I visited a supplier of sample-storage tubes this week. They sell tubes and racks to laboratories under their own name, and want a handheld powered capper and decapper, with a bench stand, to sell beside them. Technicians now turn 96 small screw caps a rack by hand; wrists suffer and some caps leak.

It must take one column of eight tubes at a time, in a standard 8 × 12 rack at 9 mm pitch, while the neighbouring columns stay capped. Each cap has a round socket, 6 mm across and 6 mm deep, with six ribs in three pairs. They fit flats 120° apart and 2.2 mm from the axis.

- Close every cap to 0.05 to 0.10 N m, even if its neighbours tighten earlier, and reopen any row it has closed.
- A cap needs two turns; allow 2 seconds.
- Hold the removed caps until the user releases them, with the same hand and no more than 60 N.
- Turn only while the user asks for it.
- Survive 150 N from the fingers and 50 N from the thumb on its controls.
- Work without a lead for ten racks, opened and closed. It charges from their 10 V, 1 A supply with a 5.5 × 2.1 mm plug.
- Stay within 280 mm high, 110 mm along the row and 55 mm across it, without the plug, and 600 g in the hand.
- Park upright within 200 × 100 mm of bench, with whatever touches the caps at least 15 mm above anything below.

It is wiped daily with 70% alcohol, and no lubricant may reach the samples. Their own workshop will repair it with hand tools.

They expect 1,500 a year. It is a middle-priced product: cost counts, but leaking caps would cost them more.

The designer's answer:

## What eight caps at 9 mm ask

Every rotating piece that repeats along the row must stay under 9 mm across. Each cap needs its own torque limit, and opening must pass more torque than closing. Eight caps at 0.10 N m ask 0.8 N m together. Two turns in 2 s mean 60 rpm under load. For stripping I assume 3 N a cap, 24 N in all.

| Choice | Alternative | Why it loses | Taken |
|---|---|---|---|
| Drive | Eight motors | Each must give 0.1 N m from under 9 mm diameter | One motor, one toothed belt |
| Drive | Gear train | Neighbours turn opposite ways; seven idlers needed | As above |
| Torque limit | Motor current only | The first cap to tighten can take most of 0.8 N m | Eight one-way slip clutches |
| Clutch | Friction discs | Friction of 0.05 to 0.15 triples the torque | Ramped teeth |
| Stripping | Thumb slide straight down | The hand must shift its grip | Squeezed lever and wedge |

## A clutch that forgives its grease

A sprung slip gear rides on six teeth at the top of each driver. The teeth are 1 mm high. Upright flanks lock for opening; 38° ramps slip for closing.

The spring has 0.8 mm wire, a 6.5 mm mean diameter and 5.8 active coils, so its rate is 70,000 × 0.8⁴ / (8 × 6.5³ × 5.8) = 2.25 N/mm. It gives 19 N fitted and 21 N with the gear lifted. At 3.25 mm radius, with the drag on the shank's flats, the clutch slips at 0.063 to 0.098 N m for friction of 0.05 to 0.15. The driver's drag on its step leaves 0.06 to 0.085 N m at the cap. A 45° ramp with this spring would slip at up to 0.14 N m. The PFPE grease hardly dries, though its oil can creep.

## Belt without a tensioner

A 3 mm pitch makes the spindle spacing exactly three teeth, so all pulleys stand alike. Ten teeth give 8.74 mm over the tips and leave 0.26 mm between neighbours. The loop is 2 × (63 + 15) = 156 mm.

Seven clicking clutches, with their bearing drag, ask 7 × 0.104 N m / 4.775 mm = 152 N. The belt must be bought for a 220 N working pull; with five teeth in mesh on the first pulley I count on 80%, 176 N. The six middle pulleys touch only straight belt, so a closed backer ring runs 0.18 mm outside it and keeps the teeth engaged.

## Motor over the first spindle

The 22 mm gearmotor fits the neck. It gives 0.7 N m rated, and 0.41 N m/A × 2.5 A = 1.03 N m at the cut-off. Eight clutches with bearing drag ask 0.83 N m at highest friction, before belt losses. Reopening the tightest row asks 8 × (0.085 + 0.016 of drag) = 0.81 N m, if its caps let go at their closing torque.

A jaw coupling, good for 1.2 N m, joins motor and first shank. Its 14 mm hub reaches almost to the second shank, so the other seven end 1 mm below it. Bronze bushes, 4 × 8 × 4 mm, carry the journals; their surface speed is only 26 mm/s at 125 rpm.

## A frame that holds its own forces

Eight springs push upper plate and lower block apart with up to 167 N. Four M3 screws clamp them over four posts, metal on metal, and the posts' ends locate both. The motor stands on this frame through two standoffs, so its mounting does not depend on the plastic shell.

## Getting the caps off

Squeezing the lever moves a 35° wedge 9.2 mm. Two extensions push the eject plate down 9.2 × tan 35° = 6.4 mm. They step round the frame inside a bulge on each side. Caps end on the drivers' tapered noses, where they come loose.

Caps and return springs ask 32 N. With a greased friction of 0.10 the ramp and the extensions' guides need 30 N, the lever's guides about 4 N and the lever springs 8 N: 42 N at the fingers. At 150 N the wedge's slot stops on two shell pins at 75 N each, about 75 / (2.3 × 2.2) = 15 MPa.

## Pieces and processes

| Pieces | Material | Process and its demands |
|---|---|---|
| Shells, rocker | ABS | Moulded; ribs drafted 0.6° |
| Lever, extensions, spring abutment, spring seats | Acetal | Moulded; slides on ABS and PA6 |
| Wedge | PA6 | Moulded; side slides form its slots |
| Belt backer | Acetal | Milled |
| Drivers, slip gears | Stainless 420 | Metal injection moulded, hardened; driver journal and bore ground |
| Pulleys | Stainless 316 | Metal injection moulded; tips and pilot ground |
| Shanks | Stainless 420 | Turned, flats milled, hardened, ground |
| Stop rings | Brass C360 | Turned, pressed on |
| Upper plate, lower block; posts | Aluminium 6061-T6 | Milled; turned |
| Eject plate; stand | Aluminium 5052-H32 | Laser cut; stand also bent and coated |
| Motor plate | Stainless 304 | Laser cut |
| Springs | Stainless 301 | Coiled |
| Boards | FR4 | Etched, populated |

At 12,000 a year, the toothed spindle pieces justify moulds. Gearmotor, coupling, belt, bushes, standoffs, battery, jack, switches and connectors are bought.

## Power and wires

The 7.4 V, 300 mAh pack is too large for the neck and stands in the rear bulge. The motor runs from it alone. All leads lie in clips of the rear shell, fenced off from the ejector, and four plugs free the main board.

## Assembly and repair

Each spindle closes as a cartridge, its pieces kept on by the stop ring. The drive is built upside down on the upper plate; as the block closes, each driver lifts its gear 0.4 mm off that ring. Battery, jack, switch board, rear ejector and lever go into the rear shell, then main board, drive, plugs, front extension, eject plate and rocker. Five screws close the front shell. For a new belt the workshop removes the drive, unbolts the motor, which covers two of the frame screws, and opens all four.

## Check against the brief

| Target | Verdict |
|---|---|
| Close to 0.05–0.10 N m | 0.06–0.085 calculated; to be tested on tubes. Missed at the highest friction where a cap pushes its driver up off the step: 0.098 × 1.03 = 0.101. A softer clutch spring is to be worked out |
| Reopen its own rows | 0.81 of 1.03 N m calculated; caps that stick harder than they were closed to be tested |
| 2 s | Met: two turns at about 90 rpm take 1.3 s |
| Neighbours stay capped | Met: the plate rests 1.5 mm above seated caps |
| Hold caps | Depends on their ribs; to be tested |
| Release within 60 N | Met greased, 42 N, if a cap takes 3 N; missed dry, about 80 N estimated. Before release, lever, extensions and wedge need PTFE-filled grades slippery enough to strip eight caps dry within 60 N, to be measured on trial pieces; they cost more |
| Turn only on request | Missed: the motor is fed only while the rocker is pressed, but no brake ends its run-down. Before release, the motor's bridge must be made to short its two leads when the rocker is let go; the current this drives through the bridge is to be worked out, and the stop timed from full speed |
| 150 N and 50 N | Calculated: lever stops 15 MPa; thumb load on two 3 mm axle stubs, 3.5 MPa shear. The lever's tracks, which keep it from tipping, and pushes on the rocker's ends are to be tested |
| Ten racks | 240 runs × 2 s × 1.7 A = 227 of 300 mAh; to be tested |
| Supply | Met: the charger takes 0.18 A of the 1 A; a flat pack must charge first |
| Size | Met: about 249 × 98 × 48 mm |
| 600 g | The budget for tool and stand is 670 g; the pieces add up to nearer 755 g, about 475 g in hand; to be weighed |
| Stand | Met: 163 × 76 mm, drivers 18.5 mm above its base |
| Alcohol, clean samples | To be tested; there are no seals, so wipe, never flood. Clutch oil can creep down the drivers to open tubes: each bore needs a seal before release |
| Hand-tool repair | Met for the belt, with only screws and plugs to undo; a worn clutch is replaced as a whole spindle, its ring being pressed on |
| Middle price | Not costed; to be done before release |

The belt is the weak spot. One stuck cap can draw 1.03 N m / 4.775 mm = 216 N through one or two teeth good for about 37 N each. Only the current cut-off limits this, too late: the clutches' upright flanks must become steep ramps that open a tight cap but slip below 37 N × 4.775 mm = 0.18 N m. Belt life needs a bench test. At the highest friction a belt loss of 1.03 − 0.83 = 0.20 N m would bring the clutches' click to the cut-off, and a late cap could stay loose; that loss is to be worked out.

The model doesn't yet have the changes needed before release: its lever and extensions are still plain acetal and its wedge plain PA6, its motor bridge doesn't short the leads, its clutches lock in opening and keep the stiffer spring, and its drivers have no seals.

design.py (build123d, millimetres) builds the pieces and their assembly, and ends with product, the parts list, where each made piece names the folder of its shop programs. Its other words: bodies: what moves as one, the first standing still; joins: how the copies of a body hold; joints: a tree, each at 0 in the pose drawn; loose: taken away before the rest moves; stops: copies that meet at the end of a range; couples: gears, screws, belts and cables; followers: pushed along until they touch; springs: their two ends; cables: drawn only; order: each copy with the way it comes from, and how far; show: about six seconds of the product at work; comes_out: pulls right out; yearly: how many are made in a year; spec: the ratings, loads, sizes and flows of such a product; drives: what moves each axis; tools: tool points with their payload. Part 1 of 3:

FILE: design.py
"""Handheld 8-channel tube decapper on its stand.

The tool's own frame: x along the row from the first spindle toward the hook, y across the seam of the shells, z up from the
underside of the shell.
"""
import math
from bisect import bisect
from functools import cache
from itertools import accumulate

from build123d import *
from build123d.topology.shape_core import SkipClean


# ---- Row of spindles
PITCH, CHANNELS = 9, 8
ROW = PITCH * (CHANNELS - 1)
MIDDLE = ROW / 2
SPINDLES = [PITCH * k for k in range(CHANNELS)]
HANG = 40  # underside of the shell above the bench

# ---- Driver: three flats against the six ribs of a storage tube's screw cap
TIP_D, TIP_END, TIP_FLAT, TIP_FLAT_TOP = 5.85, -15.5, 2.2, -5.5
TIP_NOSE, TIP_NOSE_D, TIP_NOSE_FLAT = 3, 4.2, 1.6  # lands and flats taper over the nose, where a cap comes free
TIP_JOURNAL_D, TIP_JOURNAL_Z = 5.92, 0  # ground, as is the bore: the shank's lower end runs on these two
TIP_BORE_Z, TIP_CORE_D, TIP_CORE_Z = -1.6, 2.7, -3.5  # the ground bore ends in a smaller, moulded one
RING_D, RING_Z, RING_H = 7.7, 4, 2.2
METAL_DRAFT, GRINDING = 0.3, 0.05

TEETH, TOOTH_H, TOOTH_LAND, TOOTH_RAMP, TOOTH_INNER_D = 6, 1, 0.6, 38, 5.4  # tooth count and height
TOOTH_R = 3.25  # where land and ramp have these sizes
TOOTH_PLAY = 1  # degrees between the upright flanks
GEAR_Z, GEAR_H = RING_Z + RING_H + TOOTH_H, 3
SEAT_D, SEAT_Z, SEAT_H = 8.2, 19.5, 1
CLUTCH_SPRING = dict(wire=0.8, outer=7.3, active_coils=5.8, free_length=17.6, fitted_length=round(SEAT_Z - GEAR_Z - GEAR_H, 1))
# A ring pressed on the shank keeps gear, spring, seat and pulley on it. The driver lifts the gear STOP_LIFT off the ring as the frame closes
STOP_D, STOP_H, STOP_PRESS, STOP_CHAMFER, STOP_LIFT = 5, 1.8, 0.02, 0.25, 0.4
STOP_Z = GEAR_Z - STOP_LIFT - STOP_H
# The row is rigid: a cap that is high or late slides on its driver's flats. A driver that is pushed up meets the ring after its end play,
# which adds 3% to its slip torque
END_PLAY = 0.3

# ---- Shank, from below: a stub in the driver, the ring's seat, two flats that key gear, seat and pulley, the pulley's pilot, and a journal
STUB_D, STUB_FIT, SHANK_END, SHANK_CHAMFER = 3, 0.04, -1, 0.3
SHANK_D, SHANK_AF, SHANK_FLAT_Z, PILOT_Z, PLATE_Z = 5, 3.2, STOP_Z + STOP_H, 27.5, 36
JOURNAL_D, JOURNAL_FIT, SHAFT_FLAT = 4, 0.03, 1.5  # SHAFT_FLAT: from the axis, as on the motor's shaft
SHANK_TOP, DRIVE_SHANK_TOP = 40.5, 47  # only the first shank rises into the coupling; the others end in the upper plate, under its hub
BUSH_D, BUSH_L, BUSH_CHAMFER = 8, 4, 0.2  # ISO 2795 bush 4 x 8 x 4, pressed into an H7 seat
SLIDE_FIT, LEAD_IN = 0.12, 0.3

# ---- Belt and pulleys: HTD 3M, the coarsest pitch whose smallest pulley fits the row. Five teeth on the first pulley drive seven clutches,
# so the belt is the high-power grade of that profile, with aramid fibre in its rubber
BELT_PITCH, PULLEY_TEETH, BELT_W = 3, 10, 15  # tooth pitch and count
BELT_BACK, BELT_LAND = 0.8, 0.381  # outside and inside the pitch line
BELT_TOOTH = [(0.354, 1.148), (0.653, 0.944), (0.877, 0.553), (1.1, 0)]
PITCH_R = PULLEY_TEETH * BELT_PITCH / (2 * math.pi)
# The centres are fixed. The tips are ground parallel and PULLEY_FIT under size: with the spindles' play, a belt 0.3 short goes on by hand
PULLEY_FIT = 0.05
PULLEY_D = round(2 * (PITCH_R - BELT_LAND) - PULLEY_FIT, 2)
PULLEY_Z = SEAT_Z + SEAT_H
PULLEY_H, KEY_H, KEY_LEAD = PLATE_Z - 0.2 - PULLEY_Z, PILOT_Z - PULLEY_Z, 0.5
GROOVE_R, GROOVE_DEPTH, GROOVE_FLARE = 1.03, 1.22, 14

# ---- Spindle frame: four long screws clamp upper plate, posts and lower block, metal on metal; the posts' ends are its dowels
BLOCK_X, BLOCK_W, BLOCK_Z, BLOCK_TOP = 6, 12.6, 3.5, 11  # BLOCK_X: overhang past the end spindles
PLINTH_W, PLINTH_H = 9.4, 3.2  # lengthens the drivers' bores
TIP_BORE, RING_BORE, TROUGH_W, TROUGH_Z = 6, 8, 8.4, 7.5
BORE_LEAD, DRILL_POINT = 0.2, 118  # a drill's point cuts the lead-in this deep into each step
PLATE_H, PLATE_X, PLATE_END_W = 5, 6.5, 12
PLATE_TOP = PLATE_Z + PLATE_H
POST_X, POST_Y, LUG_R, POST_D, POST_NECK_D, POST_SEAT, POST_FIT = 5.2, 9.2, 4.2, 6.35, 5.45, 1.5, 0.05  # posts
POSTS = [(x, side * POST_Y) for x in (POST_X, ROW - POST_X) for side in (-1, 1)]
POST_Z, POST_TOP = BLOCK_TOP - POST_SEAT, PLATE_Z + POST_SEAT
FRAME_SCREW_L, HEAD_SEAT_D, HEAD_SEAT = 35, 6, 2
LUG_X, LUG_END, FRAME_Y, WAIST_Y = POST_X - LUG_R, 15, POST_Y + LUG_R, 9.8
SHANK_HOLE, M3_CLEAR = 4.6, 3.2
INSIDE_R, END_R = 2.5, 4
# The backer is a closed ring round the whole belt, so that no tooth can climb out of any pulley, even if the belt is long and runs slack.
# It lies unclamped on the posts' shoulders, and the belt runs between its ledge and the upper plate
BACKER_Z, BACKER_GAP, BACKER_END, BACKER_HOLE, BACKER_LEAD = SEAT_Z, 0.2, 7.2, 5.5, 0.2
BACKER_H, BACKER_RELIEF, RELIEF_DEPTH = PLATE_Z - 0.1 - BACKER_Z, 3.6, 2
BACKER_SLOT = round(PULLEY_D + 2 * (BELT_LAND + BELT_BACK + BACKER_GAP), 1)
BELT_Z, LEDGE_SLOT = PULLEY_Z, 9.3

# ---- Gearmotor, its plate on two standoffs, and the jaw coupling
STANDOFF_X, STANDOFF_Y, STANDOFF_LUG = 11.2, 8.5, 3.2  # standoffs
STANDOFF_M = 3  # both threads, major diameter
STANDOFF_PITCH = 0.5  # thread pitch
STANDOFF_L = 25  # length of the hexagon, the height that it gives
STANDOFF_STUD = 6  # stud length
STANDOFF_AF = 5.5  # width across flats
STANDOFF_DEPTH = 6  # female thread depth
STANDOFFS = [(STANDOFF_X, side * STANDOFF_Y) for side in (-1, 1)]
MOUNT_Z, MOUNT_T, MOUNT_R, MOUNT_FRONT, MOUNT_BORE, MOUNT_HOLE = PLATE_TOP + STANDOFF_L, 1.52, STANDOFF_Y + STANDOFF_LUG, 11.3, 12.1, 2.7
MOTOR_Z, MOTOR_D, GEARBOX_L, CAN_D, CAN_L = MOUNT_Z + MOUNT_T, 22, 28, 21.6, 32
MOTOR_BOSS_D, MOTOR_BOSS_H, MOTOR_PCD, MOTOR_THREAD, MOTOR_DEEP = 12, 2, 17, 2.5, 4.5
MOTOR_SHAFT_D, MOTOR_SHAFT_L = 4, 11.5
MOTOR_TOP, TERMINAL_Y, TERMINAL_H = MOTOR_Z + GEARBOX_L + CAN_L, 7.2, 4.5
MOTOR_HOLES = [(MOTOR_PCD / 2 * math.cos(a), MOTOR_PCD / 2 * math.sin(a)) for a in map(math.radians, (45, 135, 225, 315))]
COUPLING_D, COUPLING_Z, COUPLING_HUB, COUPLING_JAW, COUPLING_CORE_D = 14, 41.5, 7, 7, 7
SET_SCREW_L = 5

# ---- Ejector: acetal slides on ABS and PA6. Eight caps are stripped with 30 to 45 N on the lever with the clutches' grease, and about 80 N dry
STROKE, RAMP = 9.2, 35
EJECT = STROKE * math.tan(math.radians(RAMP))
EJECT_Z, EJECT_T, EJECT_X, EJECT_W, EJECT_WIDE, EJECT_WIDE_L, EJECT_HOLE = -8, 2.28, 5, 12, 21, 41, 6.4
EJECT_SCREW_PITCH, EJECT_SCREW_Y, EJECT_SCREW_HOLE, EJECT_SINK = 16.5, 7.1, 2.2, 4.5
EJECT_SCREWS = [(MIDDLE + k * EJECT_SCREW_PITCH, side * EJECT_SCREW_Y) for side in (-1, 1) for k in (-1, 0, 1)]
LEG_Z = EJECT_Z + EJECT_T
EXT_Y, EXT_T, EXT_OUT_Y, FOOT_Y, FOOT_TOP = 6.7, 2.4, WAIST_Y + 0.4, 5.1, 2.2
EXT_W, EXT_Z, EXT_TOP, STEM_W, FORK_W, FORK_TOP = 26.4, 47.8, 83, 14, 40.5, 17
FORK_GAP_X, FORK_GAP_W, FORK_GAP_TOP, JOG_Z = 11.5, 2.2, 11.5, BACKER_Z - 0.9
GUIDE_X, GUIDE_W, GUIDE_Z, GUIDE_L = 10, 1.7, 51, 8.5
EJECT_SCREW_L, TAP_DEPTH, TAP_DRILL, TAP_DRILL_DEPTH = 8, 6.4, 1.6, 7.1
# Each return spring is captive in the window of its extension; a ledge of the shell reaches through a notch and lifts it off the sill
WINDOW_W, WINDOW_Z, WINDOW_TOP, PEG_W, PEG_L, LEDGE_W, LEDGE_H = 5.1, 54, 69.5, 2.4, 6, 2, 3
RETURN_Z, RETURN_Y = WINDOW_Z + 0.3, EXT_Y + EXT_T / 2
RETURN_SPRING = dict(wire=0.4, outer=4.5, active_coils=10, free_length=20.5, fitted_length=WINDOW_TOP - RETURN_Z)
WEDGE_X0, WEDGE_X1, WEDGE_TOP, WEDGE_T, WEDGE_HEEL_X, WEDGE_HEEL_Z = 27.5, 53, 86.7, 2, 46.5, 66  # the ramp rises from the heel
TAIL_X, TAIL_Z = 61, 80.4  # the wedge's tail runs under a rib, 47 from the lever's runners, and keeps the lever from cocking
PIN_X, PIN_Z, PIN_L, PIN_W = 33.5, 82.5, 8.5, 2.3
SLOT_PLAY = 0.2
WEDGE_SCREWS = (38.5, 53)
KEEPER_X0, KEEPER_X1, KEEPER_Y, KEEPER_Z = 28.2, 32.8, 4.9, 73.2  # tabs that keep the extensions under the ramps

# ---- Eject lever, and the abutment of its springs
LEVER_W, LEVER_WALL, LEVER_EDGE_R = 14, 1.8, 3.5
LEVER_TOP, LEVER_HEAD_Z, LEVER_HEAD_X, LEVER_BACK_X, LEVER_KNEE_Z, LEVER_HEEL_X = 179.5, 164, 14.5, 18.5, 130, 34.5
LEVER_FRONT = [(35.8, LEVER_TOP), (29, 145), (50, WEDGE_TOP)]
LEVER_NOSE_R, LEVER_WAIST_R = 5.5, 30
LEVER_NOTCH_X, LEVER_NOTCH_Z, LEVER_NOTCH_H = 30.5, 107, 2.4
LEVER_RIB_W, LEVER_RIB_H, LEVER_TOE_X = 4.4, 6.4, 55.4
RUNNER_Z, RUNNER_H, RUNNER_L, RUNNER_OUT, RUNNER_BEVEL = 171.7, 2.4, 5.3, 1.6, 1.3
LEVER_SPRINGS_Z, LEVER_SEAT_X, SPRING_PEG_D, SPRING_PEG_L = (168.7, 174.7), 21.5, 3.74, 4.2  # the pegs' roots grip the springs
ABUT_X, ABUT_T, ABUT_W, ABUT_CORE_D = 0.4, 1.6, 14.4, 1.6
LEVER_SPRING = dict(wire=0.4, outer=4.5, active_coils=9, free_length=22, fitted_length=LEVER_SEAT_X - ABUT_X - ABUT_T)

# ---- Rocker and its switches, in the rocker's frame: x up its length, z out of the shell
ROCKER_AT, ROCKER_LEAN = (11.6, 0, 221.1), 37
LOBE_X, LOBE_R, WAIST_R, ROCKER_WALL = 7.5, 5.5, 4.4, 1.4
SADDLE_R, SADDLE_Z, ROCKER_EDGE_R = 24, 1.8, 2
PIVOT_Z, AXLE_D, AXLE_L, ROCK = -5, 3, 13.5, 6.2
ROCKER_PLAY, ROCKER_SWING = 0.4, 0.5  # room round it, and more at its ends
TACT_X, TACT_TRAVEL = 9, 1  # two long-travel switches, which centre the rocker and are its stops
TACT_W, TACT_H, TACT_BODY_H, TACT_BUTTON, TACT_SUNK = 6, 5, 3.5, 3.5, 0.8
TACT_SPAN, TACT_PITCH, TACT_LEG = 9, 4.5, 0.7  # terminals
PLUNGER_Z, PLUNGER_GAP, PCB_T = -6, 0.03, 1.2
SWITCH_Z = PLUNGER_Z - PLUNGER_GAP - TACT_H
SWITCH_L, SWITCH_W, SWITCH_TAB_L, SWITCH_TAB_W, CORE_PITCH = 28, 12, 18, 15, 3.6

# ---- Main board, battery, jack
BOARD_X0, BOARD_X1, BOARD_Z0, BOARD_Z1, BOARD_Y = 22, 70, 47.5, 82, 3
BOARD_NOTCH_X, BOARD_NOTCH_Z = 60.5, 67.5
BOARD_SCREWS = [(56, 52), (56, 77.5)]
BOARD_HOLE = 2.4
# name: height on the board's edge, socket's width, depth, height, wires
CONNECTORS = {"Supply": (51.6, 5.9, 7.6, 4.8, 2), "Motor": (59.4, 7.4, 9, 6.1, 2), "Battery": (69.2, 9.9, 9, 6.1, 3), "Rocker": (78.2, 5, 4.3, 2.9, 3)}
# name: the tails' distance from the socket's mouth, their pitch and size, and the board's holes
TAILS = {"Supply": (6.25, 2, 0.5, 0.75), "Motor": (7.6, 2.5, 0.64, 1), "Battery": (7.6, 2.5, 0.64, 0.95)}
TAIL_OUT = 0.8  # they are cropped to this after soldering
PLUG_PROUD = 1.5
LED_D, LED_Z, LED_HOLDER, LED_PROUD = 5, 56.5, (9, 7, 6), 2.5
# A pack that carries the motor is too large for the neck; it stands on the floor of the rear bulge, taped to the wall
BATTERY_Z, BATTERY_L, BATTERY_T, BATTERY_H = 2.9, 45, 7, 35
PAD_L, PAD_T, PAD_H = 38, 0.5, 28
JACK_Z, JACK_FACE_X, JACK_FLANGE_D, JACK_FLANGE_H, JACK_D, JACK_L, JACK_TAG_L, JACK_TAG_Z = 14.5, -19.3, 10, 2, 8, 9, 3, 2.2
JACK_WALL, JACK_BOSS_D, JACK_BOSS_ROOT_D = 2.5, 13, 20
JACK_AF = 7  # flats on its thread keep it from turning with the plug
NUT_D = 8  # thread, major diameter
NUT_PITCH = 0.75  # thread pitch
NUT_AF = 10  # width across flats
NUT_T = 2  # thickness
JACK_X = JACK_FACE_X + JACK_FLANGE_H
BARREL_D, BARREL_BORE, BARREL_L = 5.5, 2.1, 9  # DC plug 5.5 x 2.1
PLUG_D, PLUG_L, PLUG_HEAD, PLUG_LEG, PLUG_RELIEF, PLUG_TURN = 8, 11.5, 8.4, 10, 11, 31
GRIP_Z, GRIP_PITCH, GRIP_W, GRIP_L, GRIP_DEPTH = 5.6, 1.6, 0.8, 5, 0.4  # three grooves for the fingers, on each side of the plug

# ---- Shell
WALL, BACK, FRONT, FOOT_R, HOOK_END = 2.2, -14.5, 76, 4, 3.6
SEAM_DRAFT, DRAFT, FULLNESS = 1.5, 0.6, 2.2
# Sections from the foot to the hook: x, z on the back seam; x, z on the front seam; half thickness and rounding, back and front
ROWS = [
    (BACK, FOOT_R, FRONT, FOOT_R, 14.5, 11.6, 13, 15),
    (BACK, 30, FRONT, 30, 14.5, 11.6, 13, 15),
    (BACK, 55, FRONT, 55, 14.5, 11.6, 13, 15),
    (BACK, 65, FRONT, 69, 14.5, 11.6, 13, 15),
    (BACK, 71, FRONT, 79, 14.5, 11.6, 13, 15),
    (BACK, 76, 73, 88, 14.5, 11.7, 13, 15),
    (BACK, 80, 65.5, 93.3, 14.5, 12, 13, 16),
    (BACK, 85, 55, 96, 14.5, 12.4, 13, 17),
    (BACK, 91, 43.5, 100, 14.5, 13, 13, 17),
    (BACK, 99, 33.5, 108, 14.5, 13.7, 13, 16),
    (-14.3, 113, 25.3, 121, 14.5, 14.2, 13, 16),
    (-13.2, 131, 22, 134, 14.5, 14.3, 12.5, 16),
    (-9.9, 152, 22.5, 150, 14.2, 14.1, 11.5, 16),
    (-6.5, 169, 24.8, 165, 13.8, 13.6, 10.5, 16),
    (-3.2, 185, 27.8, 179, 13.2, 12.9, 9.5, 15),
    (0, 199, 31, 192, 12.7, 12, 9.5, 13),
    (3.3, 209.7, 33.3, 201, 12.2, 11, 9.5, 10),
    (8.6, 217.2, 34.7, 205.8, 11.8, 10.2, 9, 8),
    (14.3, 225, 36.2, 208.4, 11.3, 9.6, 9, 6),
    (20, 231.6, 37.8, 209.7, 10.7, 9.2, 9, 5),
    (26, 233.6, 39.3, 210.2, 10.2, 8.9, 8.5, 4.5),
    (34, 232.2, 41, 210.1, 9.7, 8.7, 7.5, 4),
    (44, 228.7, 43, 209.3, 9.2, 8.6, 6.5, 3.5),
    (52.5, 224.5, 45.2, 207.9, 8.8, 8.5, 5.5, 3.5),
    (57.7, 217.7, 48, 205.2, 8.4, 8.3, 5, 3.5),
    (59.8, 209.5, 50.7, 202.5, 8.1, 8.1, 4, 3.3),
    (60.2, 203.5, 53.2, 200, 7.8, 7.8, 3.2, 3.2),
]
NECK_ROW, SECTIONS, POINTS = 14, 58, 44
BULGE_Y, BULGE_X0, BULGE_X1, BULGE_Z, BULGE_SLOPES, BULGE_BLEND = 24, 3, 60, 43, (1.5, 3, 0.55), 3
LIP_IN, LIP_T, LIP_H, LIP_PLAY = 1.1, 1, 1.1, 0.1
# Shell screws: x, z, depth of the head's seat from the seam, length
SHELL_SCREWS = [(37, 222, 6.3, 13), (2.4, 157.3, 10, 16), (17.8, 96, 10, 16), (64, 72, 7, 13), (-9.8, 22.3, 7, 13)]
TAPPING_D, PILOT_D, CLEAR_D, HEAD_BORE, BOSS_D, HEAD_BOSS_D, HEAD_FLOOR = 2.2, 1.75, 2.5, 4.7, 4.6, 7.2, 1.6
RIB, PLAY, BOARD_PLAY, OPENING_PLAY, RIB_LEAD = 1.3, 0.1, 0.25, 0.3, 0.6
RIB_ROOT = BULGE_Y + 1
BATTERY_Y = BULGE_Y - WALL - PAD_T
EXT_OUT = EXT_Y + EXT_T + PLAY
BAY_X, FENCE_X = 7, 16.5
CRADLE_Z, CRADLE_X, CRADLE_D, SHELF_X = 112, 6.5, CAN_D + 0.7, -8.8
LEAD_D, CORE_D, CORES_W = 1.2, 0.8, 1.6  # the leads, the rocker's cores, and the three cores in a bundle
CLIP_X, CORES_X, MOTOR_LEADS_X, CHANNEL_X, COMBS_Z = -3.5, 9.5, 12.2, 15.8, (101, 118, 145)  # where the leads run
# Beside the lever's head the rocker's cores lie in a trough
TROUGH_X, GUARD_X, GUARD_Y, TOP_CLIP_X, TOP_CLIP_Z = 1.9, 3.6, 5, 5, 189
ABOVE, BELOW, VIEWER, JACK_SIDE, HOOK_SIDE = (0, 0, 1), (0, 0, -1), (0, -1, 0), (-1, 0, 0), (1, 0, 0)
# Ribs in both shells, from the side wall toward the seam: x from, to, z from, to, how far from the seam they end, and side and size of a lead-in
RIBS = [
    *[(x, x + RIB, 0, PLATE_TOP, POST_Y - 0.4) for x in (LUG_X - PLAY - RIB, ROW - LUG_X + PLAY)],  # frame, lengthwise
    *[(x, x + RIB, 0, PLATE_TOP, FRAME_Y + PLAY) for x in (BAY_X, ROW - BAY_X - RIB)],  # frame, across; the battery stands between them
    *[(x - RIB / 2, x + RIB / 2, 0, BLOCK_Z - PLAY, EXT_Y + 0.5, ABOVE, RIB_LEAD) for x in (POST_X - 1, ROW - POST_X + 1)],  # frame, under it
    *[(x, x + RIB, PLATE_TOP + PLAY, PLATE_TOP + 6, 7, BELOW, 1) for x in (FENCE_X, ROW - FENCE_X - RIB)],  # frame, over it
    *[(x0, x1, z, z + RIB, EXT_OUT) for z in (57, 62) for x0, x1 in ((FENCE_X + 0.5, MIDDLE - 3), (MIDDLE + 3, ROW - FENCE_X - 0.5))],  # the extension slides on these
    (MIDDLE - LEDGE_W / 2, MIDDLE + LEDGE_W / 2, RETURN_Z - LEDGE_H, RETURN_Z - PLAY / 2, 4.8, ABOVE, 0.8),  # the return spring's ledge
    *[(x, x + RIB, PIN_Z - 3.5, PIN_Z + 3.5, EXT_OUT) for x in (PIN_X + 1.5, PIN_X + PIN_L - 1.5 - RIB)],  # the wedge slides on these
    (TAIL_X - STROKE - 1.2, TAIL_X + 1, WEDGE_TOP + SLOT_PLAY / 2, WEDGE_TOP + SLOT_PLAY / 2 + RIB, 5.5, BELOW, RIB_LEAD),  # track of its tail
    *[(x, x + RIB, WEDGE_TOP + 0.8, WEDGE_TOP + 8, 6.2) for x in (TAIL_X - STROKE - 0.5, TAIL_X - 5)],  # its gussets
    (14.5, LEVER_NOTCH_X - STROKE - 0.8, LEVER_NOTCH_Z - RIB / 2, LEVER_NOTCH_Z + RIB / 2, 4),  # keeps the wires from the lever
    (GUARD_X, GUARD_X + RIB, LEVER_HEAD_Z - 0.5, LEVER_TOP + 1.5, GUARD_Y),  # the wall that shuts the lever's track
    *[(GUARD_X + RIB / 2, 21, z, z + RIB, LEVER_W / 2 + OPENING_PLAY / 2, side, 0.4)
      for z, side in ((RUNNER_Z - (RUNNER_H + SLOT_PLAY) / 2 - RIB, ABOVE), (RUNNER_Z + (RUNNER_H + SLOT_PLAY) / 2, BELOW))],  # lever's track
    *[(x, x + RIB, RUNNER_Z - 6.5, RUNNER_Z - RUNNER_H / 2 - 0.7, LEVER_W / 2 + OPENING_PLAY) for x in (8.1, 11.8)],  # its gussets
    *[(-4, TROUGH_X, z, z + RIB, GUARD_Y, side, RIB_LEAD) for z, side in ((LEVER_HEAD_Z - PLAY - RIB, ABOVE), (LEVER_TOP + PLAY, BELOW))],  # abutment, under and over it
    *[(-7, ABUT_X - PLAY / 2, z - RIB / 2, z + RIB / 2, 1, HOOK_SIDE, 3) for z in (LEVER_HEAD_Z + 2.4, RUNNER_Z, LEVER_TOP - 2.4)],  # behind it: ramps that load the springs
    (-1, TROUGH_X, RUNNER_Z - 0.5, RUNNER_Z + 0.5, ABUT_W / 2 + PLAY),  # beside it
]
# All leads lie in the rear shell, pressed into its clips
REAR_RIBS = [
    (FENCE_X, FENCE_X + RIB, PLATE_TOP + 3, 95, 5.6),  # fence between the leads and the ejector
    *[(x, x + RIB, 33, 37, 7.8) for x in (CLIP_X - LEAD_D / 2 - RIB, CLIP_X + LEAD_D / 2)],  # clip of the jack's leads
    (CHANNEL_X - LEAD_D / 2 - RIB, CHANNEL_X - LEAD_D / 2, 50.5, 54.5, 12.3),  # clip of the battery's leads
    *[(x, x + RIB, z - 1.5, z + 1.5, 8.4) for z in COMBS_Z for x in (CORES_X - CORES_W / 2 - RIB, CORES_X + CORES_W / 2)],  # clips of the rocker's cores
    *[(x, x + RIB, TOP_CLIP_Z - 1.5, TOP_CLIP_Z + 1.5, 7.4) for x in (TOP_CLIP_X - CORES_W / 2 - RIB, TOP_CLIP_X + CORES_W / 2)],  # their clip over the lever
    *[(MOTOR_LEADS_X + LEAD_D / 2, MOTOR_LEADS_X + LEAD_D / 2 + RIB, z - 1.5, z + 1.5, 8.2) for z in COMBS_Z[:2]],  # and of the motor's leads
    (20, ROW - 12, BATTERY_Z + BATTERY_H + 0.5, BATTERY_Z + BATTERY_H + 0.5 + RIB, 15, BELOW, RIB_LEAD),  # over the battery
    (MIDDLE + GUIDE_X - 0.6, MIDDLE + GUIDE_X + 0.6, GUIDE_Z + 2, GUIDE_Z + GUIDE_L - 2, BOARD_Y + PCB_T),  # behind the main board
]
# The frame carries the motor; these two only catch it in a fall
MOTOR_RIBS = [(BACK, SHELF_X, MOUNT_Z - OPENING_PLAY - RIB, MOUNT_Z - OPENING_PLAY, 0), (BACK, CRADLE_X, CRADLE_Z, CRADLE_Z + RIB, 0)]

# ---- Stand: one bent strip; the corners of its middle line, x and z over the bench
STAND_T, STAND_W, FOOT_D, FOOT_H = 3.04, 76, 16, 3
LEAN, ROOF, FORK_SLOPE = 62, 45, 27
NOSE_X, NOSE_R, KNEE_Z, HUMP_X, FORK_X = -49, 27, 83, 43, -8
BASE_Z, UPRIGHT_X, EAVES_Z = FOOT_H + STAND_T / 2, FRONT + 0.05 + STAND_T / 2, 213.2  # the head leans on the upright, the hook lies on the roof
HUMP_Z, FORK_Z = EAVES_Z + (UPRIGHT_X - HUMP_X) * math.tan(math.radians(ROOF)), 234.5
STAND_PATH = [(NOSE_X, BASE_Z), (UPRIGHT_X + (KNEE_Z - BASE_Z) / math.tan(math.radians(LEAN)), BASE_Z), (UPRIGHT_X, KNEE_Z), (UPRIGHT_X, EAVES_Z),
              (HUMP_X, HUMP_Z), (HUMP_X - (HUMP_Z - FORK_Z) / math.tan(math.radians(FORK_SLOPE)), FORK_Z), (FORK_X, FORK_Z)]
STAND_RADII, STAND_EDGE_R = (9, 4, 4, 10, 25), 0.6  # inside the bends, and on the cut edges
SLOT_W, SLOT_END, STAND_HOLE_D, STAND_HOLE_Z = 29, 8.8, 28, 101.5  # SLOT_END: down the slope from the hump's corner
PRONG_R = (STAND_W - SLOT_W) / 4 - 0.25
FEET = [(x, side * 27) for x in (-23, 88) for side in (-1, 1)]

UP, DOWN = (Align.CENTER, Align.CENTER, Align.MIN), (Align.CENTER, Align.CENTER, Align.MAX)
TOOL = Pos(0, 0, HANG)
ROCKER = Pos(ROCKER_AT) * Rot(0, ROCKER_LEAN - 90, 0)


def tan(angle):
    return math.tan(math.radians(angle))


def across(y):
    """The plane at y, with x and z as in the tool; it faces -y."""
    return Plane.XZ.offset(-y)


def rounded(corners):
    """A face with the corners (x, y) or (x, y, radius)."""
    face = Face(Wire.make_polygon([c[:2] for c in corners]))
    for x, y, radius in (c for c in corners if len(c) > 2):
        face = face.fillet_2d(radius, [face.vertices().sort_by_distance((x, y))[0]])
    return face if face.normal_at().Z > 0 else -face


def about_middle(quarter):
    """The corners of an outline that is symmetric about the row and about its middle, from those at -x, -y."""
    half = quarter + [(ROW - x, *rest) for x, *rest in quarter[::-1]]
    return half + [(x, -y, *radius) for x, y, *radius in half[::-1]]


def two_flats(fit):
    """The section of the shank, larger by fit."""
    with BuildSketch(mode=Mode.PRIVATE) as sketch:
        Circle((SHANK_D + fit) / 2)
        Rectangle(SHANK_AF + fit, 2 * SHANK_D, mode=Mode.INTERSECT)
    return sketch.sketch


def mouth(piece):
    """The edges of the bore in a piece's top face."""
    return piece.faces().sort_by(Axis.Z)[-1].inner_wires()[0].edges()


def turned(profile):
    """The half section (radius, z) of a round piece."""
    return Plane.XZ * rounded(profile)


# ================================================================ The skin

@cache
def even_rows():
    """Rows at even steps, on curves that pass through ROWS and never overshoot them."""
    moves = [[Vector(b[k] - a[k], b[k + 1] - a[k + 1]) for k in (0, 2)] for a, b in zip(ROWS, ROWS[1:])]
    steps = [(back.length + 2 * (back + front).length + front.length) / 6 for back, front in moves]
    rates = [[(v - u) / h for u, v in zip(a, b)] for a, b, h in zip(ROWS, ROWS[1:], steps)]
    slopes = [rates[0], *([2 * p * q / (p + q) if p * q > 0 else 0 for p, q in zip(a, b)] for a, b in zip(rates, rates[1:])), rates[-1]]
    run = [0, *accumulate(steps)]
    spots = [run[NECK_ROW] * k / SECTIONS for k in range(SECTIONS)]
    spots += [run[NECK_ROW] + (run[-1] - run[NECK_ROW]) * k / SECTIONS for k in range(SECTIONS + 1)]

    def row_at(s):
        k = min(max(bisect(run, s) - 1, 0), len(steps) - 1)
        t, h = (s - run[k]) / steps[k], steps[k]
        return [(1 + 2 * t) * (1 - t) ** 2 * a + t * (1 - t) ** 2 * h * p + t * t * (3 - 2 * t) * b + t * t * (t - 1) * h * q
                for a, b, p, q in zip(ROWS[k], ROWS[k + 1], slopes[k], slopes[k + 1])]

    rows = []
    for s in spots:
        row, way = row_at(s), [b - a for a, b in zip(row_at(s - 0.5), row_at(s + 0.5))]
        inward = Vector(way[1], 0, -way[0]).normalized(), Vector(-way[3], 0, way[2]).normalized()
        rows.append((Vector(row[0], 0, row[1]), Vector(row[2], 0, row[3]), *inward, *row[4:]))
    return rows


def stations(inset):
    """Sections of the foot's round edge, the head, the neck and the hook's end, inset under the skin: (row, depth, shift, lean)."""
    rows, radius, last = even_rows(), FOOT_R - inset, math.radians(80)
    body = [(row, inset, 0, max(1 - k / 12, 0) - max(1 - (len(rows) - 1 - k) / 12, 0)) for k, row in enumerate(rows)]
    turns = [last * k / 5 for k in range(1, 6)]
    foot = [(rows[0], FOOT_R - radius * math.cos(a), -radius * math.sin(a) / math.sin(last), 1) for a in turns]
    hook = [(rows[-1], HOOK_END * (1 - math.cos(a)), HOOK_END * math.sin(a), -1) for a in turns]
    stretches = [foot[::-1] + body[:1], body[:SECTIONS + 1]]
    return stretches + [body[SECTIONS:]] + ([] if inset else [body[-1:] + hook])


def rim(row, depth, shift):
    """The back and the front end of a section, on the seam."""
    back, front, back_in, front_in = row[:4]
    along = (front - back).normalized().cross(Vector(0, 1, 0))
    if shift:
        back_in, front_in = (front - back).normalized(), (back - front).normalized()
    return back + back_in * depth + along * shift, front + front_in * depth + along * shift


def blend(a, b, size):
    """The larger of a and b, rounded where they cross."""
    return max(a, b) + max(size - abs(a - b), 0) ** 2 / (4 * size)


def bulge(x, z, depth):
    """Half thickness of the bulge in which the extension passes the spindle frame."""
    drop = depth
    for slope, beyond in zip(BULGE_SLOPES, (BULGE_X0 - x, x - BULGE_X1, z - BULGE_Z)):
        drop = blend(drop, slope * beyond + depth * math.hypot(1, slope), BULGE_BLEND * slope ** 0.8 * max(1 - depth / 6, 0.4))
    return BULGE_Y - drop


def section(row, depth, shift, lean, past):
    """One half section, from the back seam over the side to the front seam; it starts past beyond the seam."""
    a, b = rim(row, depth, shift)
    over, length = (b - a).normalized(), (b - a).length
    squares = [max(abs(over.dot(inward)), 0.35) for inward in row[2:4]]
    high = [h - depth + past for h in row[4:6]]
    corner = [min(max(c - depth / s, 0.5), 0.49 * length) for c, s in zip(row[6:8], squares)]
    draft = [min(tan(SEAM_DRAFT) / s * h, 0.5 * c) for s, h, c in zip(squares, high, corner)]
    turns = [(1 - math.cos(t) ** (2 / FULLNESS), math.sin(t) ** (2 / FULLNESS)) for t in (k * math.pi / 120 for k in range(60))]
    ends = [[(d * v + (c - d) * u, v) for u, v in turns] for c, d in zip(corner, draft)]
    side = [(corner[0] + (length - sum(corner)) * k / 120, 1) for k in range(121)]
    (x, _, z), (dx, _, dz), fine = a, over, []
    for u, v in ends[0] + side + [(length - u, v) for u, v in ends[1][::-1]]:
        t = min(max((u - corner[0]) / (length - sum(corner)), 0), 1)
        y = v * (high[0] + (high[1] - high[0]) * t * t * (3 - 2 * t)) - past
        fine.append((u, blend(y, bulge(x + dx * u, z + dz * u, depth), BULGE_BLEND) if v > 0.5 else y))
    run = [0, *accumulate(math.dist(p, q) for p, q in zip(fine, fine[1:]))]
    spots = [(bisect(run, s := run[-1] * k / POINTS) - 1, s) for k in range(1, POINTS)]
    flat = [fine[0], *([p + (q - p) * (s - run[i]) / (run[i + 1] - run[i]) for p, q in zip(fine[i], fine[i + 1])] for i, s in spots), fine[-1]]
    up = Vector(0, 1, 0) + over.cross(Vector(0, 1, 0)) * lean * tan(1)
    points = [a + over * u + up * y for u, y in flat]
    ways = [(over * d / h + up * sign).normalized() * run[-1] / POINTS for d, h, sign in zip(draft, high, (1, -1))]
    arch = Edge.make_spline(points, ways, parameters=list(range(POINTS + 1)), scale=False)
    return Face(Wire([arch, Edge.make_line(points[-1], points[0])]))


@cache
def skin(inset=0):
    """The half of the body on +y: its outside, or with inset the room under it, which reaches 1 past the seam."""
    with SkipClean(), BuildPart() as body:
        for stretch in stations(inset):
            loft([section(*station, 1 if inset else 0) for station in stretch])
    return body.part


def seam_face(inset, short):
    """The outline of the seam, inset under the skin, that ends short sections before the hook's end."""
    rails = list(zip(*(rim(row, inset, 0) for row in even_rows()[:-short])))
    radius = FOOT_R - inset
    feet = [Vector(x, 0, inset) for x in (BACK + FOOT_R, FRONT - FOOT_R)]
    edges = [Edge.make_line(*feet), Edge.make_line(rails[0][-1], rails[1][-1])]
    for rail, foot, side in zip(rails, feet, (-1, 1)):
        middle = foot + Vector(side * radius * math.sqrt(0.5), 0, radius * (1 - math.sqrt(0.5)))
        edges += [Edge.make_three_point_arc(foot, middle, rail[0]), Edge.make_spline(list(rail))]
    return Face(Wire(edges))


# ================================================================ Shells

def peanut(grow=0, lobe_x=LOBE_X):
    """The rocker in plan: two lobes and a waist."""
    hollow = (lobe_x ** 2 + WAIST_R ** 2 - LOBE_R ** 2) / (2 * (LOBE_R - WAIST_R))
    turn = math.atan2(WAIST_R + hollow, lobe_x)
    x, y = lobe_x - (LOBE_R + grow) * math.cos(turn), (LOBE_R + grow) * math.sin(turn)
    with BuildSketch() as sketch:
        with BuildLine():
            for s in (-1, 1):
                ThreePointArc((s * x, y), (s * (lobe_x + LOBE_R + grow), 0), (s * x, -y))
                ThreePointArc((-x, s * y), (0, s * (WAIST_R + grow)), (x, s * y))
        make_face()
    return sketch.sketch


def add_ribs(table, frame=Location()):
    """Drafted ribs, from the side wall to their ends."""
    for x0, x1, z0, z1, end, *lead in table:
        grow = 2 * (RIB_ROOT - end) * tan(DRAFT)
        root = across(RIB_ROOT) * Pos((x0 + x1) / 2, (z0 + z1) / 2) * Face.make_rect(x1 - x0 + grow, z1 - z0 + grow)
        rib = extrude(root, RIB_ROOT - end, taper=DRAFT, mode=Mode.PRIVATE).solid()
        if lead:
            side, size = lead
            rib = rib.chamfer(size, None, rib.faces().sort_by(Axis.Y)[0].edges().sort_by(Axis((0, 0, 0), side))[-1:])
        add(frame * rib)


def post(x, z, diameter, y0, y1):
    """A round post along y with that diameter at y0, growing by the draft toward y1."""
    grow = abs(y1 - y0) * tan(DRAFT)
    return Solid.make_cone(diameter / 2, diameter / 2 + grow, abs(y1 - y0), Plane((x, y0, z), x_dir=(1, 0, 0), z_dir=(0, y1 - y0, 0)))


@cache
def shell_ribs():
    """What stands inside both shells: ribs, guide pins, the motor's cradle, the rocker's bearing and the switch board's slot."""
    with BuildPart() as ribs:
        add_ribs(MOTOR_RIBS)
        with Locations((0, 0, CRADLE_Z)):
            Cylinder(CRADLE_D / 2, 4 * RIB, rotation=(0, 0, -90), mode=Mode.SUBTRACT)
        add_ribs(RIBS)
        grow = 2 * (RIB_ROOT - EXT_OUT) * tan(DRAFT)
        pins = [(MIDDLE + s * GUIDE_X, GUIDE_Z + GUIDE_L / 2, GUIDE_L, GUIDE_W, 90) for s in (-1, 1)] + [(PIN_X + PIN_L / 2, PIN_Z, PIN_L, PIN_W, 0)]
        for x, z, length, width, turn in pins:  # oblong pins for the extension and the wedge
            with BuildSketch(across(RIB_ROOT)):
                with Locations((x, z)):
                    SlotOverall(length + grow, width + grow, rotation=turn)
            extrude(amount=RIB_ROOT - EXT_OUT, taper=DRAFT)
            with BuildSketch(across(EXT_OUT)):
                with Locations((x, z)):
                    SlotOverall(length, width, rotation=turn)
            extrude(amount=EXT_OUT - EXT_Y + 0.2)
            chamfer(ribs.faces(Select.LAST).sort_by(Axis.Y)[0].edges(), LEAD_IN)
        for x in (-SWITCH_TAB_L / 2 - BOARD_PLAY - RIB, SWITCH_TAB_L / 2 + BOARD_PLAY):
            under = SWITCH_Z - PCB_T
            add_ribs([(x, x + RIB, under - 2.6, under - PLAY, 4.9), (x, x + RIB, under - 1, SWITCH_Z + 1, SWITCH_W / 2 + BOARD_PLAY),
                      (x, x + RIB, SWITCH_Z + PLAY, SWITCH_Z + 1.6, 4.9)], ROCKER)
        add(ROCKER * post(0, PIVOT_Z, AXLE_D + 2.4, WAIST_R + OPENING_PLAY + 0.05, RIB_ROOT))
    return ribs.part


@cache
def shell_openings():
    """The notches in the seam, which the core forms: drivers and legs, lever, rocker, jack and lamp."""
    with BuildPart() as openings:
        with BuildSketch(Plane.XY.offset(-3)):  # its ends guide the extensions' forks
            fork = MIDDLE - (FORK_W + OPENING_PLAY) / 2
            add(rounded(about_middle([(-EJECT_X, -EXT_Y, 4), (fork, -EXT_Y, 0.8), (fork, -EXT_Y - EXT_T - 2 * OPENING_PLAY, 0.5)])))
        extrude(amount=3 + BLOCK_Z)
        (x1, z1), (x2, z2) = LEVER_FRONT[1:]
        beside = lambda z: (x2 + (x1 - x2) * (z - z2) / (z1 - z2) + OPENING_PLAY, z)
        top = LEVER_TOP + OPENING_PLAY + 0.2
        extrude(across(-2) * rounded([(16.5, top), (16.5, 120), (30, 93), beside(93), beside(115), (38, top)]),
                LEVER_W / 2 + OPENING_PLAY + 2, dir=(0, 1, 0), taper=DRAFT)
        extrude(ROCKER * Pos(0, 0, PIVOT_Z + 0.5) * peanut(ROCKER_PLAY, LOBE_X + ROCKER_SWING), 8)
        with BuildSketch(Plane.XY.move(Pos(0, 0, JACK_Z))):
            Polygon((JACK_FACE_X - 2, 0), (JACK_FACE_X - 2, JACK_FLANGE_D / 2 + 0.15), (JACK_X, JACK_FLANGE_D / 2 + 0.15), (JACK_X, JACK_D / 2 + PLAY),
                    (JACK_X + JACK_WALL, JACK_D / 2 + PLAY), (JACK_X + JACK_WALL, 6.2), (BACK + 4, 6.2), (BACK + 4, 0), align=None)
        revolve(axis=Axis((0, 0, JACK_Z), (1, 0, 0)))
        with Locations(*[(JACK_X + JACK_WALL / 2, 0, JACK_Z + s * (JACK_AF / 2 + PLAY + 1)) for s in (-1, 1)]):
            Box(JACK_WALL, JACK_D, 2, mode=Mode.SUBTRACT)
        add(Solid.make_cylinder(LED_D / 2 + 0.15, 8, Plane((FRONT - 5, 0, LED_Z), x_dir=(0, -1, 0), z_dir=(1, 0, 0))))
    return openings.part


@cache
def shell_outside():
    """The skin on +y, with half of the jack's boss."""
    with SkipClean(), BuildPart() as outside:
        with BuildSketch(Plane.XZ):
            with BuildLine():
                Polyline((BACK + 6, JACK_Z + JACK_BOSS_ROOT_D / 2 - 1), (BACK + 6, JACK_Z), (JACK_FACE_X, JACK_Z), (JACK_FACE_X, JACK_Z + JACK_BOSS_D / 2 - 0.6))
                Spline((JACK_FACE_X, JACK_Z + JACK_BOSS_D / 2 - 0.6), (JACK_FACE_X + 1.8, JACK_Z + JACK_BOSS_D / 2 + 0.5),
                       (BACK, JACK_Z + JACK_BOSS_ROOT_D / 2 - 1), (BACK + 1.5, JACK_Z + JACK_BOSS_ROOT_D / 2), (BACK + 6, JACK_Z + JACK_BOSS_ROOT_D / 2 - 1))
            make_face()
        revolve(axis=Axis((0, 0, JACK_Z), (-1, 0, 0)), revolution_arc=180)
        add(skin())
    return outside.part


def shell_inside(front):
    """All ribs and bosses of a shell, drawn on +y and on through its wall."""
    with BuildPart() as inside:
        add(shell_ribs())
        for x, z, seat, length in SHELL_SCREWS:
            add(post(x, z, BOSS_D, 0, RIB_ROOT))
            if front:
                add(post(x, z, HEAD_BOSS_D, seat - HEAD_FLOOR, RIB_ROOT))
        if not front:
            add_ribs(REAR_RIBS)
            for x, z in BOARD_SCREWS:  # the main board's posts
                add(post(x, z, BOSS_D, BOARD_Y + PCB_T, RIB_ROOT))
                add(post(x, z, PILOT_D - 0.1, BOARD_Y + 7, 0), mode=Mode.SUBTRACT)
    return inside.part


@cache
def shell_room(front):
    """The room in a shell, drawn on +y: all that is under the wall and not a rib or boss, and the notches."""
    with SkipClean(), BuildPart() as room:
        add(skin(WALL))
        if front:  # rebate for the lip
            extrude(Pos(0, -0.5, 0) * seam_face(LIP_IN - LIP_PLAY, 2), LIP_H + LIP_PLAY + 0.5, dir=(0, 1, 0))
        add(shell_openings())
        add(shell_inside(front), mode=Mode.SUBTRACT)
        add(ROCKER * post(0, PIVOT_Z, AXLE_D + 0.2, AXLE_L / 2 + 0.3, 0))
        for x, z, seat, length in SHELL_SCREWS:
            add(post(x, z, CLEAR_D, seat, -1) if front else post(x, z, PILOT_D - 0.1, length - seat + 0.8, -1))
    return room.part


@cache
def shell_lip():
    """The lip that stands on the rear shell's seam, between the notches."""
    with SkipClean(), BuildPart() as lip:
        extrude(seam_face(LIP_IN, 4), LIP_H, dir=(0, -1, 0))
        extrude(seam_face(LIP_IN + LIP_T, 3), 2 * LIP_H, dir=(0, -1, 0), both=True, mode=Mode.SUBTRACT)
        add(shell_openings(), mode=Mode.SUBTRACT)
        for x, z, *_ in SHELL_SCREWS:
            add(post(x, z, BOSS_D + 0.6, 1, -2), mode=Mode.SUBTRACT)
        for x0, x1, z0, z1, end in MOTOR_RIBS:
            with Locations((BACK, 0, (z0 + z1) / 2)):
                Box(8, 6, 6, mode=Mode.SUBTRACT)
    return lip.part


def screw_recesses():
    return [post(x, z, HEAD_BORE, seat, RIB_ROOT) for x, z, seat, length in SHELL_SCREWS]


@cache
def make_rear_shell():
    with SkipClean(), BuildPart() as shell:
        add(shell_outside())
        add(shell_room(False), mode=Mode.SUBTRACT)
        add(shell_lip())
    return shell.part


@cache
def make_front_shell():
    with SkipClean(), BuildPart() as shell:
        add(shell_outside())
        add(shell_room(True), mode=Mode.SUBTRACT)
        add(screw_recesses(), mode=Mode.SUBTRACT)
        mirror(about=Plane.XZ, mode=Mode.REPLACE)
    return shell.part


# ================================================================ Spindle

def clutch_teeth():
    """A ring of teeth on z = 0, each with an upright flank clockwise and a ramp anticlockwise; all edges are radial, so the ramps bear across their width."""
    land, ramp = math.degrees(TOOTH_LAND / TOOTH_R), math.degrees(TOOTH_H / tan(TOOTH_RAMP) / TOOTH_R)
    flank = land + ramp / 2
    with BuildPart() as tooth:
        for x in (TOOTH_INNER_D / 2 - 0.7, RING_D / 2 + 0.3):
            with BuildSketch(Plane.YZ.offset(x)):
                Polygon(*[(x * tan(turn), z) for turn, z in ((-flank, 0), (ramp / 2, 0), (-ramp / 2, TOOTH_H), (-flank, TOOTH_H))], align=None)
        loft(ruled=True)
        Cylinder(RING_D / 2, 4 * TOOTH_H, rotation=(0, 0, -90), mode=Mode.INTERSECT)
        Cylinder(TOOTH_INNER_D / 2, 4 * TOOTH_H, rotation=(0, 0, -90), mode=Mode.SUBTRACT)
    return [Rot(0, 0, flank + 360 / TEETH * k) * tooth.part.solid() for k in range(TEETH)]

def driver_blank(stock=GRINDING):
    """The driver as it is moulded, with stock and draft on its journal and in its bore; without stock, as it is ground."""
    slope = tan(METAL_DRAFT) * bool(stock)
    slim = (TIP_JOURNAL_Z - TIP_END - TIP_NOSE) * tan(METAL_DRAFT)
    journal, bore, top, floor = TIP_JOURNAL_D / 2 + stock, STUB_D / 2 - stock, RING_Z + RING_H, STOP_Z - END_PLAY
    with BuildPart() as driver:
        revolve(turned([(0, TIP_END), (TIP_NOSE_D / 2, TIP_END, 0.6), (TIP_D / 2 - slim, TIP_END + TIP_NOSE, 1.5), (TIP_D / 2, TIP_JOURNAL_Z), (journal, TIP_JOURNAL_Z),
                        (journal + (RING_Z - TIP_JOURNAL_Z) * slope, RING_Z), (RING_D / 2, RING_Z), (RING_D / 2, top), (TOOTH_INNER_D / 2, top), (TOOTH_INNER_D / 2, floor),
                        (STUB_D / 2 + LEAD_IN, floor), (bore, floor - LEAD_IN - stock), (bore - (floor - TIP_BORE_Z) * slope, TIP_BORE_Z), (TIP_CORE_D / 2, TIP_BORE_Z),
                        (TIP_CORE_D / 2, TIP_CORE_Z), (0, TIP_CORE_Z)]), Axis.Z)
        half = (TIP_FLAT_TOP - TIP_END) / 2 * tan(METAL_DRAFT)
        flat = turned([(TIP_NOSE_FLAT, TIP_END), (TIP_NOSE_FLAT, TIP_END - 1), (TIP_D, TIP_END - 1), (TIP_D, TIP_FLAT_TOP + 1), (TIP_D / 2, TIP_FLAT_TOP + 1),
                       (TIP_FLAT + half, TIP_FLAT_TOP - 2.5), (TIP_FLAT - half, TIP_END + TIP_NOSE)])
        for k in range(3):
            extrude(Rot(0, 0, 120 * k + 45) * flat, TIP_D / 2, both=True, mode=Mode.SUBTRACT)
        with Locations((0, 0, top)):
            add(clutch_teeth())
    return driver.part


def make_driver():
    return driver_blank(stock=0)


def make_stop_ring():
    with BuildPart() as ring:
        Cylinder(STOP_D / 2, STOP_H, align=UP)
        Hole((STUB_D - STOP_PRESS) / 2)
        chamfer(mouth(ring), STOP_CHAMFER)
    return ring.part


def make_slip_gear():
    with BuildPart() as gear:
        with Locations(Rot(180, 0, TOOTH_PLAY)):
            Cylinder(RING_D / 2, GEAR_H, align=DOWN)
            add(clutch_teeth())
        extrude(two_flats(SLIDE_FIT), GEAR_H, mode=Mode.SUBTRACT)
        chamfer(mouth(gear), LEAD_IN)
    return gear.part


def make_spring_seat():
    with BuildPart() as seat:
        Cone(SEAT_D / 2 - SEAT_H * tan(1), SEAT_D / 2, SEAT_H, align=UP)
        extrude(two_flats(SLIDE_FIT + 0.1), SEAT_H, mode=Mode.SUBTRACT)
        chamfer(mouth(seat), LEAD_IN)
    return seat.part


def pulley_teeth():
    """The pulley's toothed section where the mould parts, with stock on the tips and a tooth toward +y."""
    centre, flare = PULLEY_D / 2 - GROOVE_DEPTH + GROOVE_R, math.radians(GROOVE_FLARE)
    x, y = centre - GROOVE_R * math.sin(flare), GROOVE_R * math.cos(flare)
    with BuildSketch() as groove:
        with BuildLine():
            ThreePointArc((x, y), (centre - GROOVE_R, 0), (x, -y))
            Polyline((x, -y), (x + 1, -y - math.tan(flare)), (x + 1, y + math.tan(flare)), (x, y))
        make_face()
    with BuildSketch() as teeth:
        Circle(PULLEY_D / 2 + 2 * GRINDING)
        with PolarLocations(0, PULLEY_TEETH, start_angle=90 + 180 / PULLEY_TEETH):
            add(groove.sketch, mode=Mode.SUBTRACT)
    return teeth.sketch


def pulley_blank():
    """The pulley as it is moulded: two flats below, a round pilot above. The draft runs both ways from the parting, and crowns the flanks by 0.04."""
    tip, pilot = PULLEY_D / 2, SHANK_D / 2 - GRINDING
    with BuildPart() as pulley:
        for long in (PULLEY_H - KEY_H, -KEY_H):
            extrude(Pos(0, 0, KEY_H) * pulley_teeth(), long, taper=METAL_DRAFT)
        for z, way in ((0, 1), (PULLEY_H, -1)):
            revolve(turned([(tip - LEAD_IN, z), (tip + LEAD_IN, z), (tip + LEAD_IN, z + way * 2 * LEAD_IN)]), Axis.Z, mode=Mode.SUBTRACT)
        extrude(two_flats(SLIDE_FIT), KEY_H, mode=Mode.SUBTRACT)
        revolve(turned([(0, KEY_H), (pilot - (PULLEY_H - KEY_H) * tan(METAL_DRAFT), KEY_H), (pilot, PULLEY_H - LEAD_IN - GRINDING), (SHANK_D / 2 + LEAD_IN, PULLEY_H),
                        (0, PULLEY_H)]), Axis.Z, mode=Mode.SUBTRACT)
        with Locations((0, 0, KEY_H)):  # leads the shank's flats in
            Cone((SHANK_AF + SLIDE_FIT) / 2, (SHANK_AF + SLIDE_FIT) / 2 + KEY_LEAD, KEY_LEAD, align=DOWN, mode=Mode.SUBTRACT)
    return pulley.part


def make_pulley():
    """Tips and pilot are ground true to each other, which keeps 0.26 between neighbours against 0.2 of play and bending."""
    with BuildPart() as pulley:
        add(pulley_blank())
        Cylinder(PULLEY_D / 2, PULLEY_H, align=UP, mode=Mode.INTERSECT)
        with Locations((0, 0, KEY_H)):
            Cylinder(SHANK_D / 2, PULLEY_H, align=UP, mode=Mode.SUBTRACT)
    return pulley.part


def make_bush():
    with BuildPart() as bush:
        Cylinder(BUSH_D / 2, BUSH_L, align=UP)
        Hole(JOURNAL_D / 2)
        chamfer(bush.edges().filter_by(GeomType.CIRCLE), BUSH_CHAMFER)
    return bush.part


def shank_rounds(top):
    """Stub, ring's seat, body and journal: diameter, from, to."""
    return [(STUB_D - STUB_FIT, SHANK_END, STOP_Z), (STUB_D, STOP_Z, SHANK_FLAT_Z), (SHANK_D - JOURNAL_FIT, SHANK_FLAT_Z, PLATE_Z), (JOURNAL_D - JOURNAL_FIT, PLATE_Z, top)]


def make_shank(top=SHANK_TOP):
    with BuildPart() as shank:
        for d, z0, z1 in shank_rounds(top):
            with Locations((0, 0, z0)):
                Cylinder(d / 2, z1 - z0, align=UP)
        levels = shank.edges().filter_by(GeomType.CIRCLE).group_by(Axis.Z)
        chamfer([*levels[0], levels[2].sort_by(SortBy.RADIUS)[-1], *levels[-1]], SHANK_CHAMFER)
        with Locations(*[(s * (SHANK_AF + SHANK_D) / 2, 0, SHANK_FLAT_Z) for s in (-1, 1)]):
            Box(SHANK_D, SHANK_D, PILOT_Z - SHANK_FLAT_Z, align=UP, mode=Mode.SUBTRACT)
    return shank.part


def make_drive_shank():
    with BuildPart() as shank:
        add(make_shank(DRIVE_SHANK_TOP))
        with Locations((SHAFT_FLAT - JOURNAL_FIT / 2 + JOURNAL_D / 2, 0, COUPLING_Z)):  # flat for the coupling
            Box(JOURNAL_D, JOURNAL_D, DRIVE_SHANK_TOP - COUPLING_Z, align=UP, mode=Mode.SUBTRACT)
    return shank.part


def make_spring(wire, outer, fitted_length, **_):
    with BuildPart() as spring:
        Cylinder(outer / 2, fitted_length, align=UP)
        Cylinder(outer / 2 - wire, fitted_length, align=UP, mode=Mode.SUBTRACT)
    return spring.part


def make_clutch_spring():
    return make_spring(**CLUTCH_SPRING)


def make_lever_spring():
    return make_spring(**LEVER_SPRING)


def make_return_spring():
    return make_spring(**RETURN_SPRING)


def make_belt():
    wrap = math.pi * PITCH_R

    def on_loop(s, height):
        """The point s along the loop, clockwise from the first pulley's +y side, and height outside the pitch line."""
        side, s = (1, s) if s < ROW + wrap else (-1, s - ROW - wrap)
        turn = max(s - ROW, 0) / PITCH_R
        return MIDDLE + side * (min(s, ROW) - MIDDLE + (PITCH_R + height) * math.sin(turn)), side * (PITCH_R + height) * math.cos(turn)

    tooth = [(-u, depth) for u, depth in BELT_TOOTH[::-1]] + BELT_TOOTH
    count = round(2 * (ROW + wrap) / BELT_PITCH)
    with BuildPart() as belt:
        with BuildSketch():
            with Locations((MIDDLE, 0)):
                SlotCenterToCenter(ROW, 2 * (PITCH_R + BELT_BACK))
            add(rounded([on_loop((k + 0.5) * BELT_PITCH + u, -BELT_LAND - depth) for k in range(count) for u, depth in tooth]), mode=Mode.SUBTRACT)
        extrude(amount=BELT_W)
    return belt.part


# ================================================================ Spindle frame

LUGS = [(LUG_X, -FRAME_Y, END_R), (LUG_END, -FRAME_Y, 1), (LUG_END, -WAIST_Y, INSIDE_R)]
BLOCK_OUTLINE = about_middle([(-BLOCK_X, -BLOCK_W / 2, END_R), (LUG_X, -BLOCK_W / 2, INSIDE_R), (LUG_X, -FRAME_Y, END_R),
                              (POST_X + LUG_R, -FRAME_Y, 1), (POST_X + LUG_R, -BLOCK_W / 2, INSIDE_R)])
PLINTH_OUTLINE = about_middle([(-PLINTH_W / 2, -PLINTH_W / 2, PLINTH_W / 2 - 0.1)])
PLATE_OUTLINE = about_middle([(-PLATE_X, -PLATE_END_W / 2, END_R), (LUG_X, -PLATE_END_W / 2, INSIDE_R), *LUGS])
BACKER_OUTLINE = about_middle([(-BACKER_END, -BACKER_END, 5.6), (LUG_X, -BACKER_END, INSIDE_R), (LUG_X, -FRAME_Y, 3.5), *LUGS[1:]])
BACKER_RELIEFS = STANDOFFS + [(ROW - x, y) for x, y in STANDOFFS]  # for the standoffs' studs, at both ends so that it fits either way
EJECT_OUTLINE = about_middle([(-EJECT_X, -EJECT_W / 2, END_R), (MIDDLE - EJECT_WIDE_L / 2, -EJECT_W / 2, 1.2), (MIDDLE - EJECT_WIDE_L / 2, -EJECT_WIDE / 2, 1.5)])
MOUNT_HALF = [(-MOUNT_R, -MOUNT_R, MOUNT_R - 0.4), (STANDOFF_X + STANDOFF_LUG, -MOUNT_R, 3), (STANDOFF_X + STANDOFF_LUG, STANDOFF_LUG - STANDOFF_Y, 2),
              (MOUNT_FRONT, STANDOFF_LUG - STANDOFF_Y, 1)]
MOUNT_OUTLINE = MOUNT_HALF + [(x, -y, radius) for x, y, radius in MOUNT_HALF[::-1]]


def make_lower_block():
    high = BLOCK_TOP - BLOCK_Z
    with BuildPart() as block:
        extrude(rounded(BLOCK_OUTLINE), high)
        extrude(rounded(PLINTH_OUTLINE), -PLINTH_H)
        with BuildSketch(Plane.XY.offset(high)):
            with Locations((MIDDLE, 0)):
                SlotCenterToCenter(ROW, TROUGH_W)
        extrude(amount=TROUGH_Z - BLOCK_TOP, mode=Mode.SUBTRACT)
        with Locations(*[(x, 0, high) for x in SPINDLES]):
            CounterBoreHole(TIP_BORE / 2, RING_BORE / 2, BLOCK_TOP - RING_Z)
        with Locations(*[(x, 0, RING_Z - BLOCK_Z) for x in SPINDLES]):
            Cone(TIP_BORE / 2, TIP_BORE / 2 + BORE_LEAD * tan(DRILL_POINT / 2), BORE_LEAD, align=DOWN, mode=Mode.SUBTRACT)
        with Locations(*[(x, y, high) for x, y in POSTS]):
            CounterBoreHole(3 / 2, (POST_D + POST_FIT) / 2, POST_SEAT)  # M3
            Cone((POST_D + POST_FIT) / 2, (POST_D + POST_FIT) / 2 + LEAD_IN, LEAD_IN, align=DOWN, mode=Mode.SUBTRACT)
    return block.part


def make_upper_plate():
    with BuildPart() as plate:
        extrude(rounded(PLATE_OUTLINE), PLATE_H)
        for places, seat, depth in (([(x, 0) for x in SPINDLES], BUSH_D, BUSH_L), (POSTS, POST_NECK_D + POST_FIT, POST_SEAT)):
            with Locations(*places):
                Cylinder(seat / 2, depth, align=UP, mode=Mode.SUBTRACT)
                Cone(seat / 2 + LEAD_IN, seat / 2, LEAD_IN, align=UP, mode=Mode.SUBTRACT)
        with Locations(*[(x, 0, PLATE_H) for x in SPINDLES]):
            Hole(SHANK_HOLE / 2)
        with Locations(*[(x, y, PLATE_H) for x, y in POSTS]):
            CounterBoreHole(M3_CLEAR / 2, HEAD_SEAT_D / 2, HEAD_SEAT)
        with Locations(*[(x, y, PLATE_H) for x, y in STANDOFFS]):
            CounterSinkHole(STANDOFF_M / 2, STANDOFF_M / 2 + LEAD_IN, counter_sink_angle=90)
    return plate.part
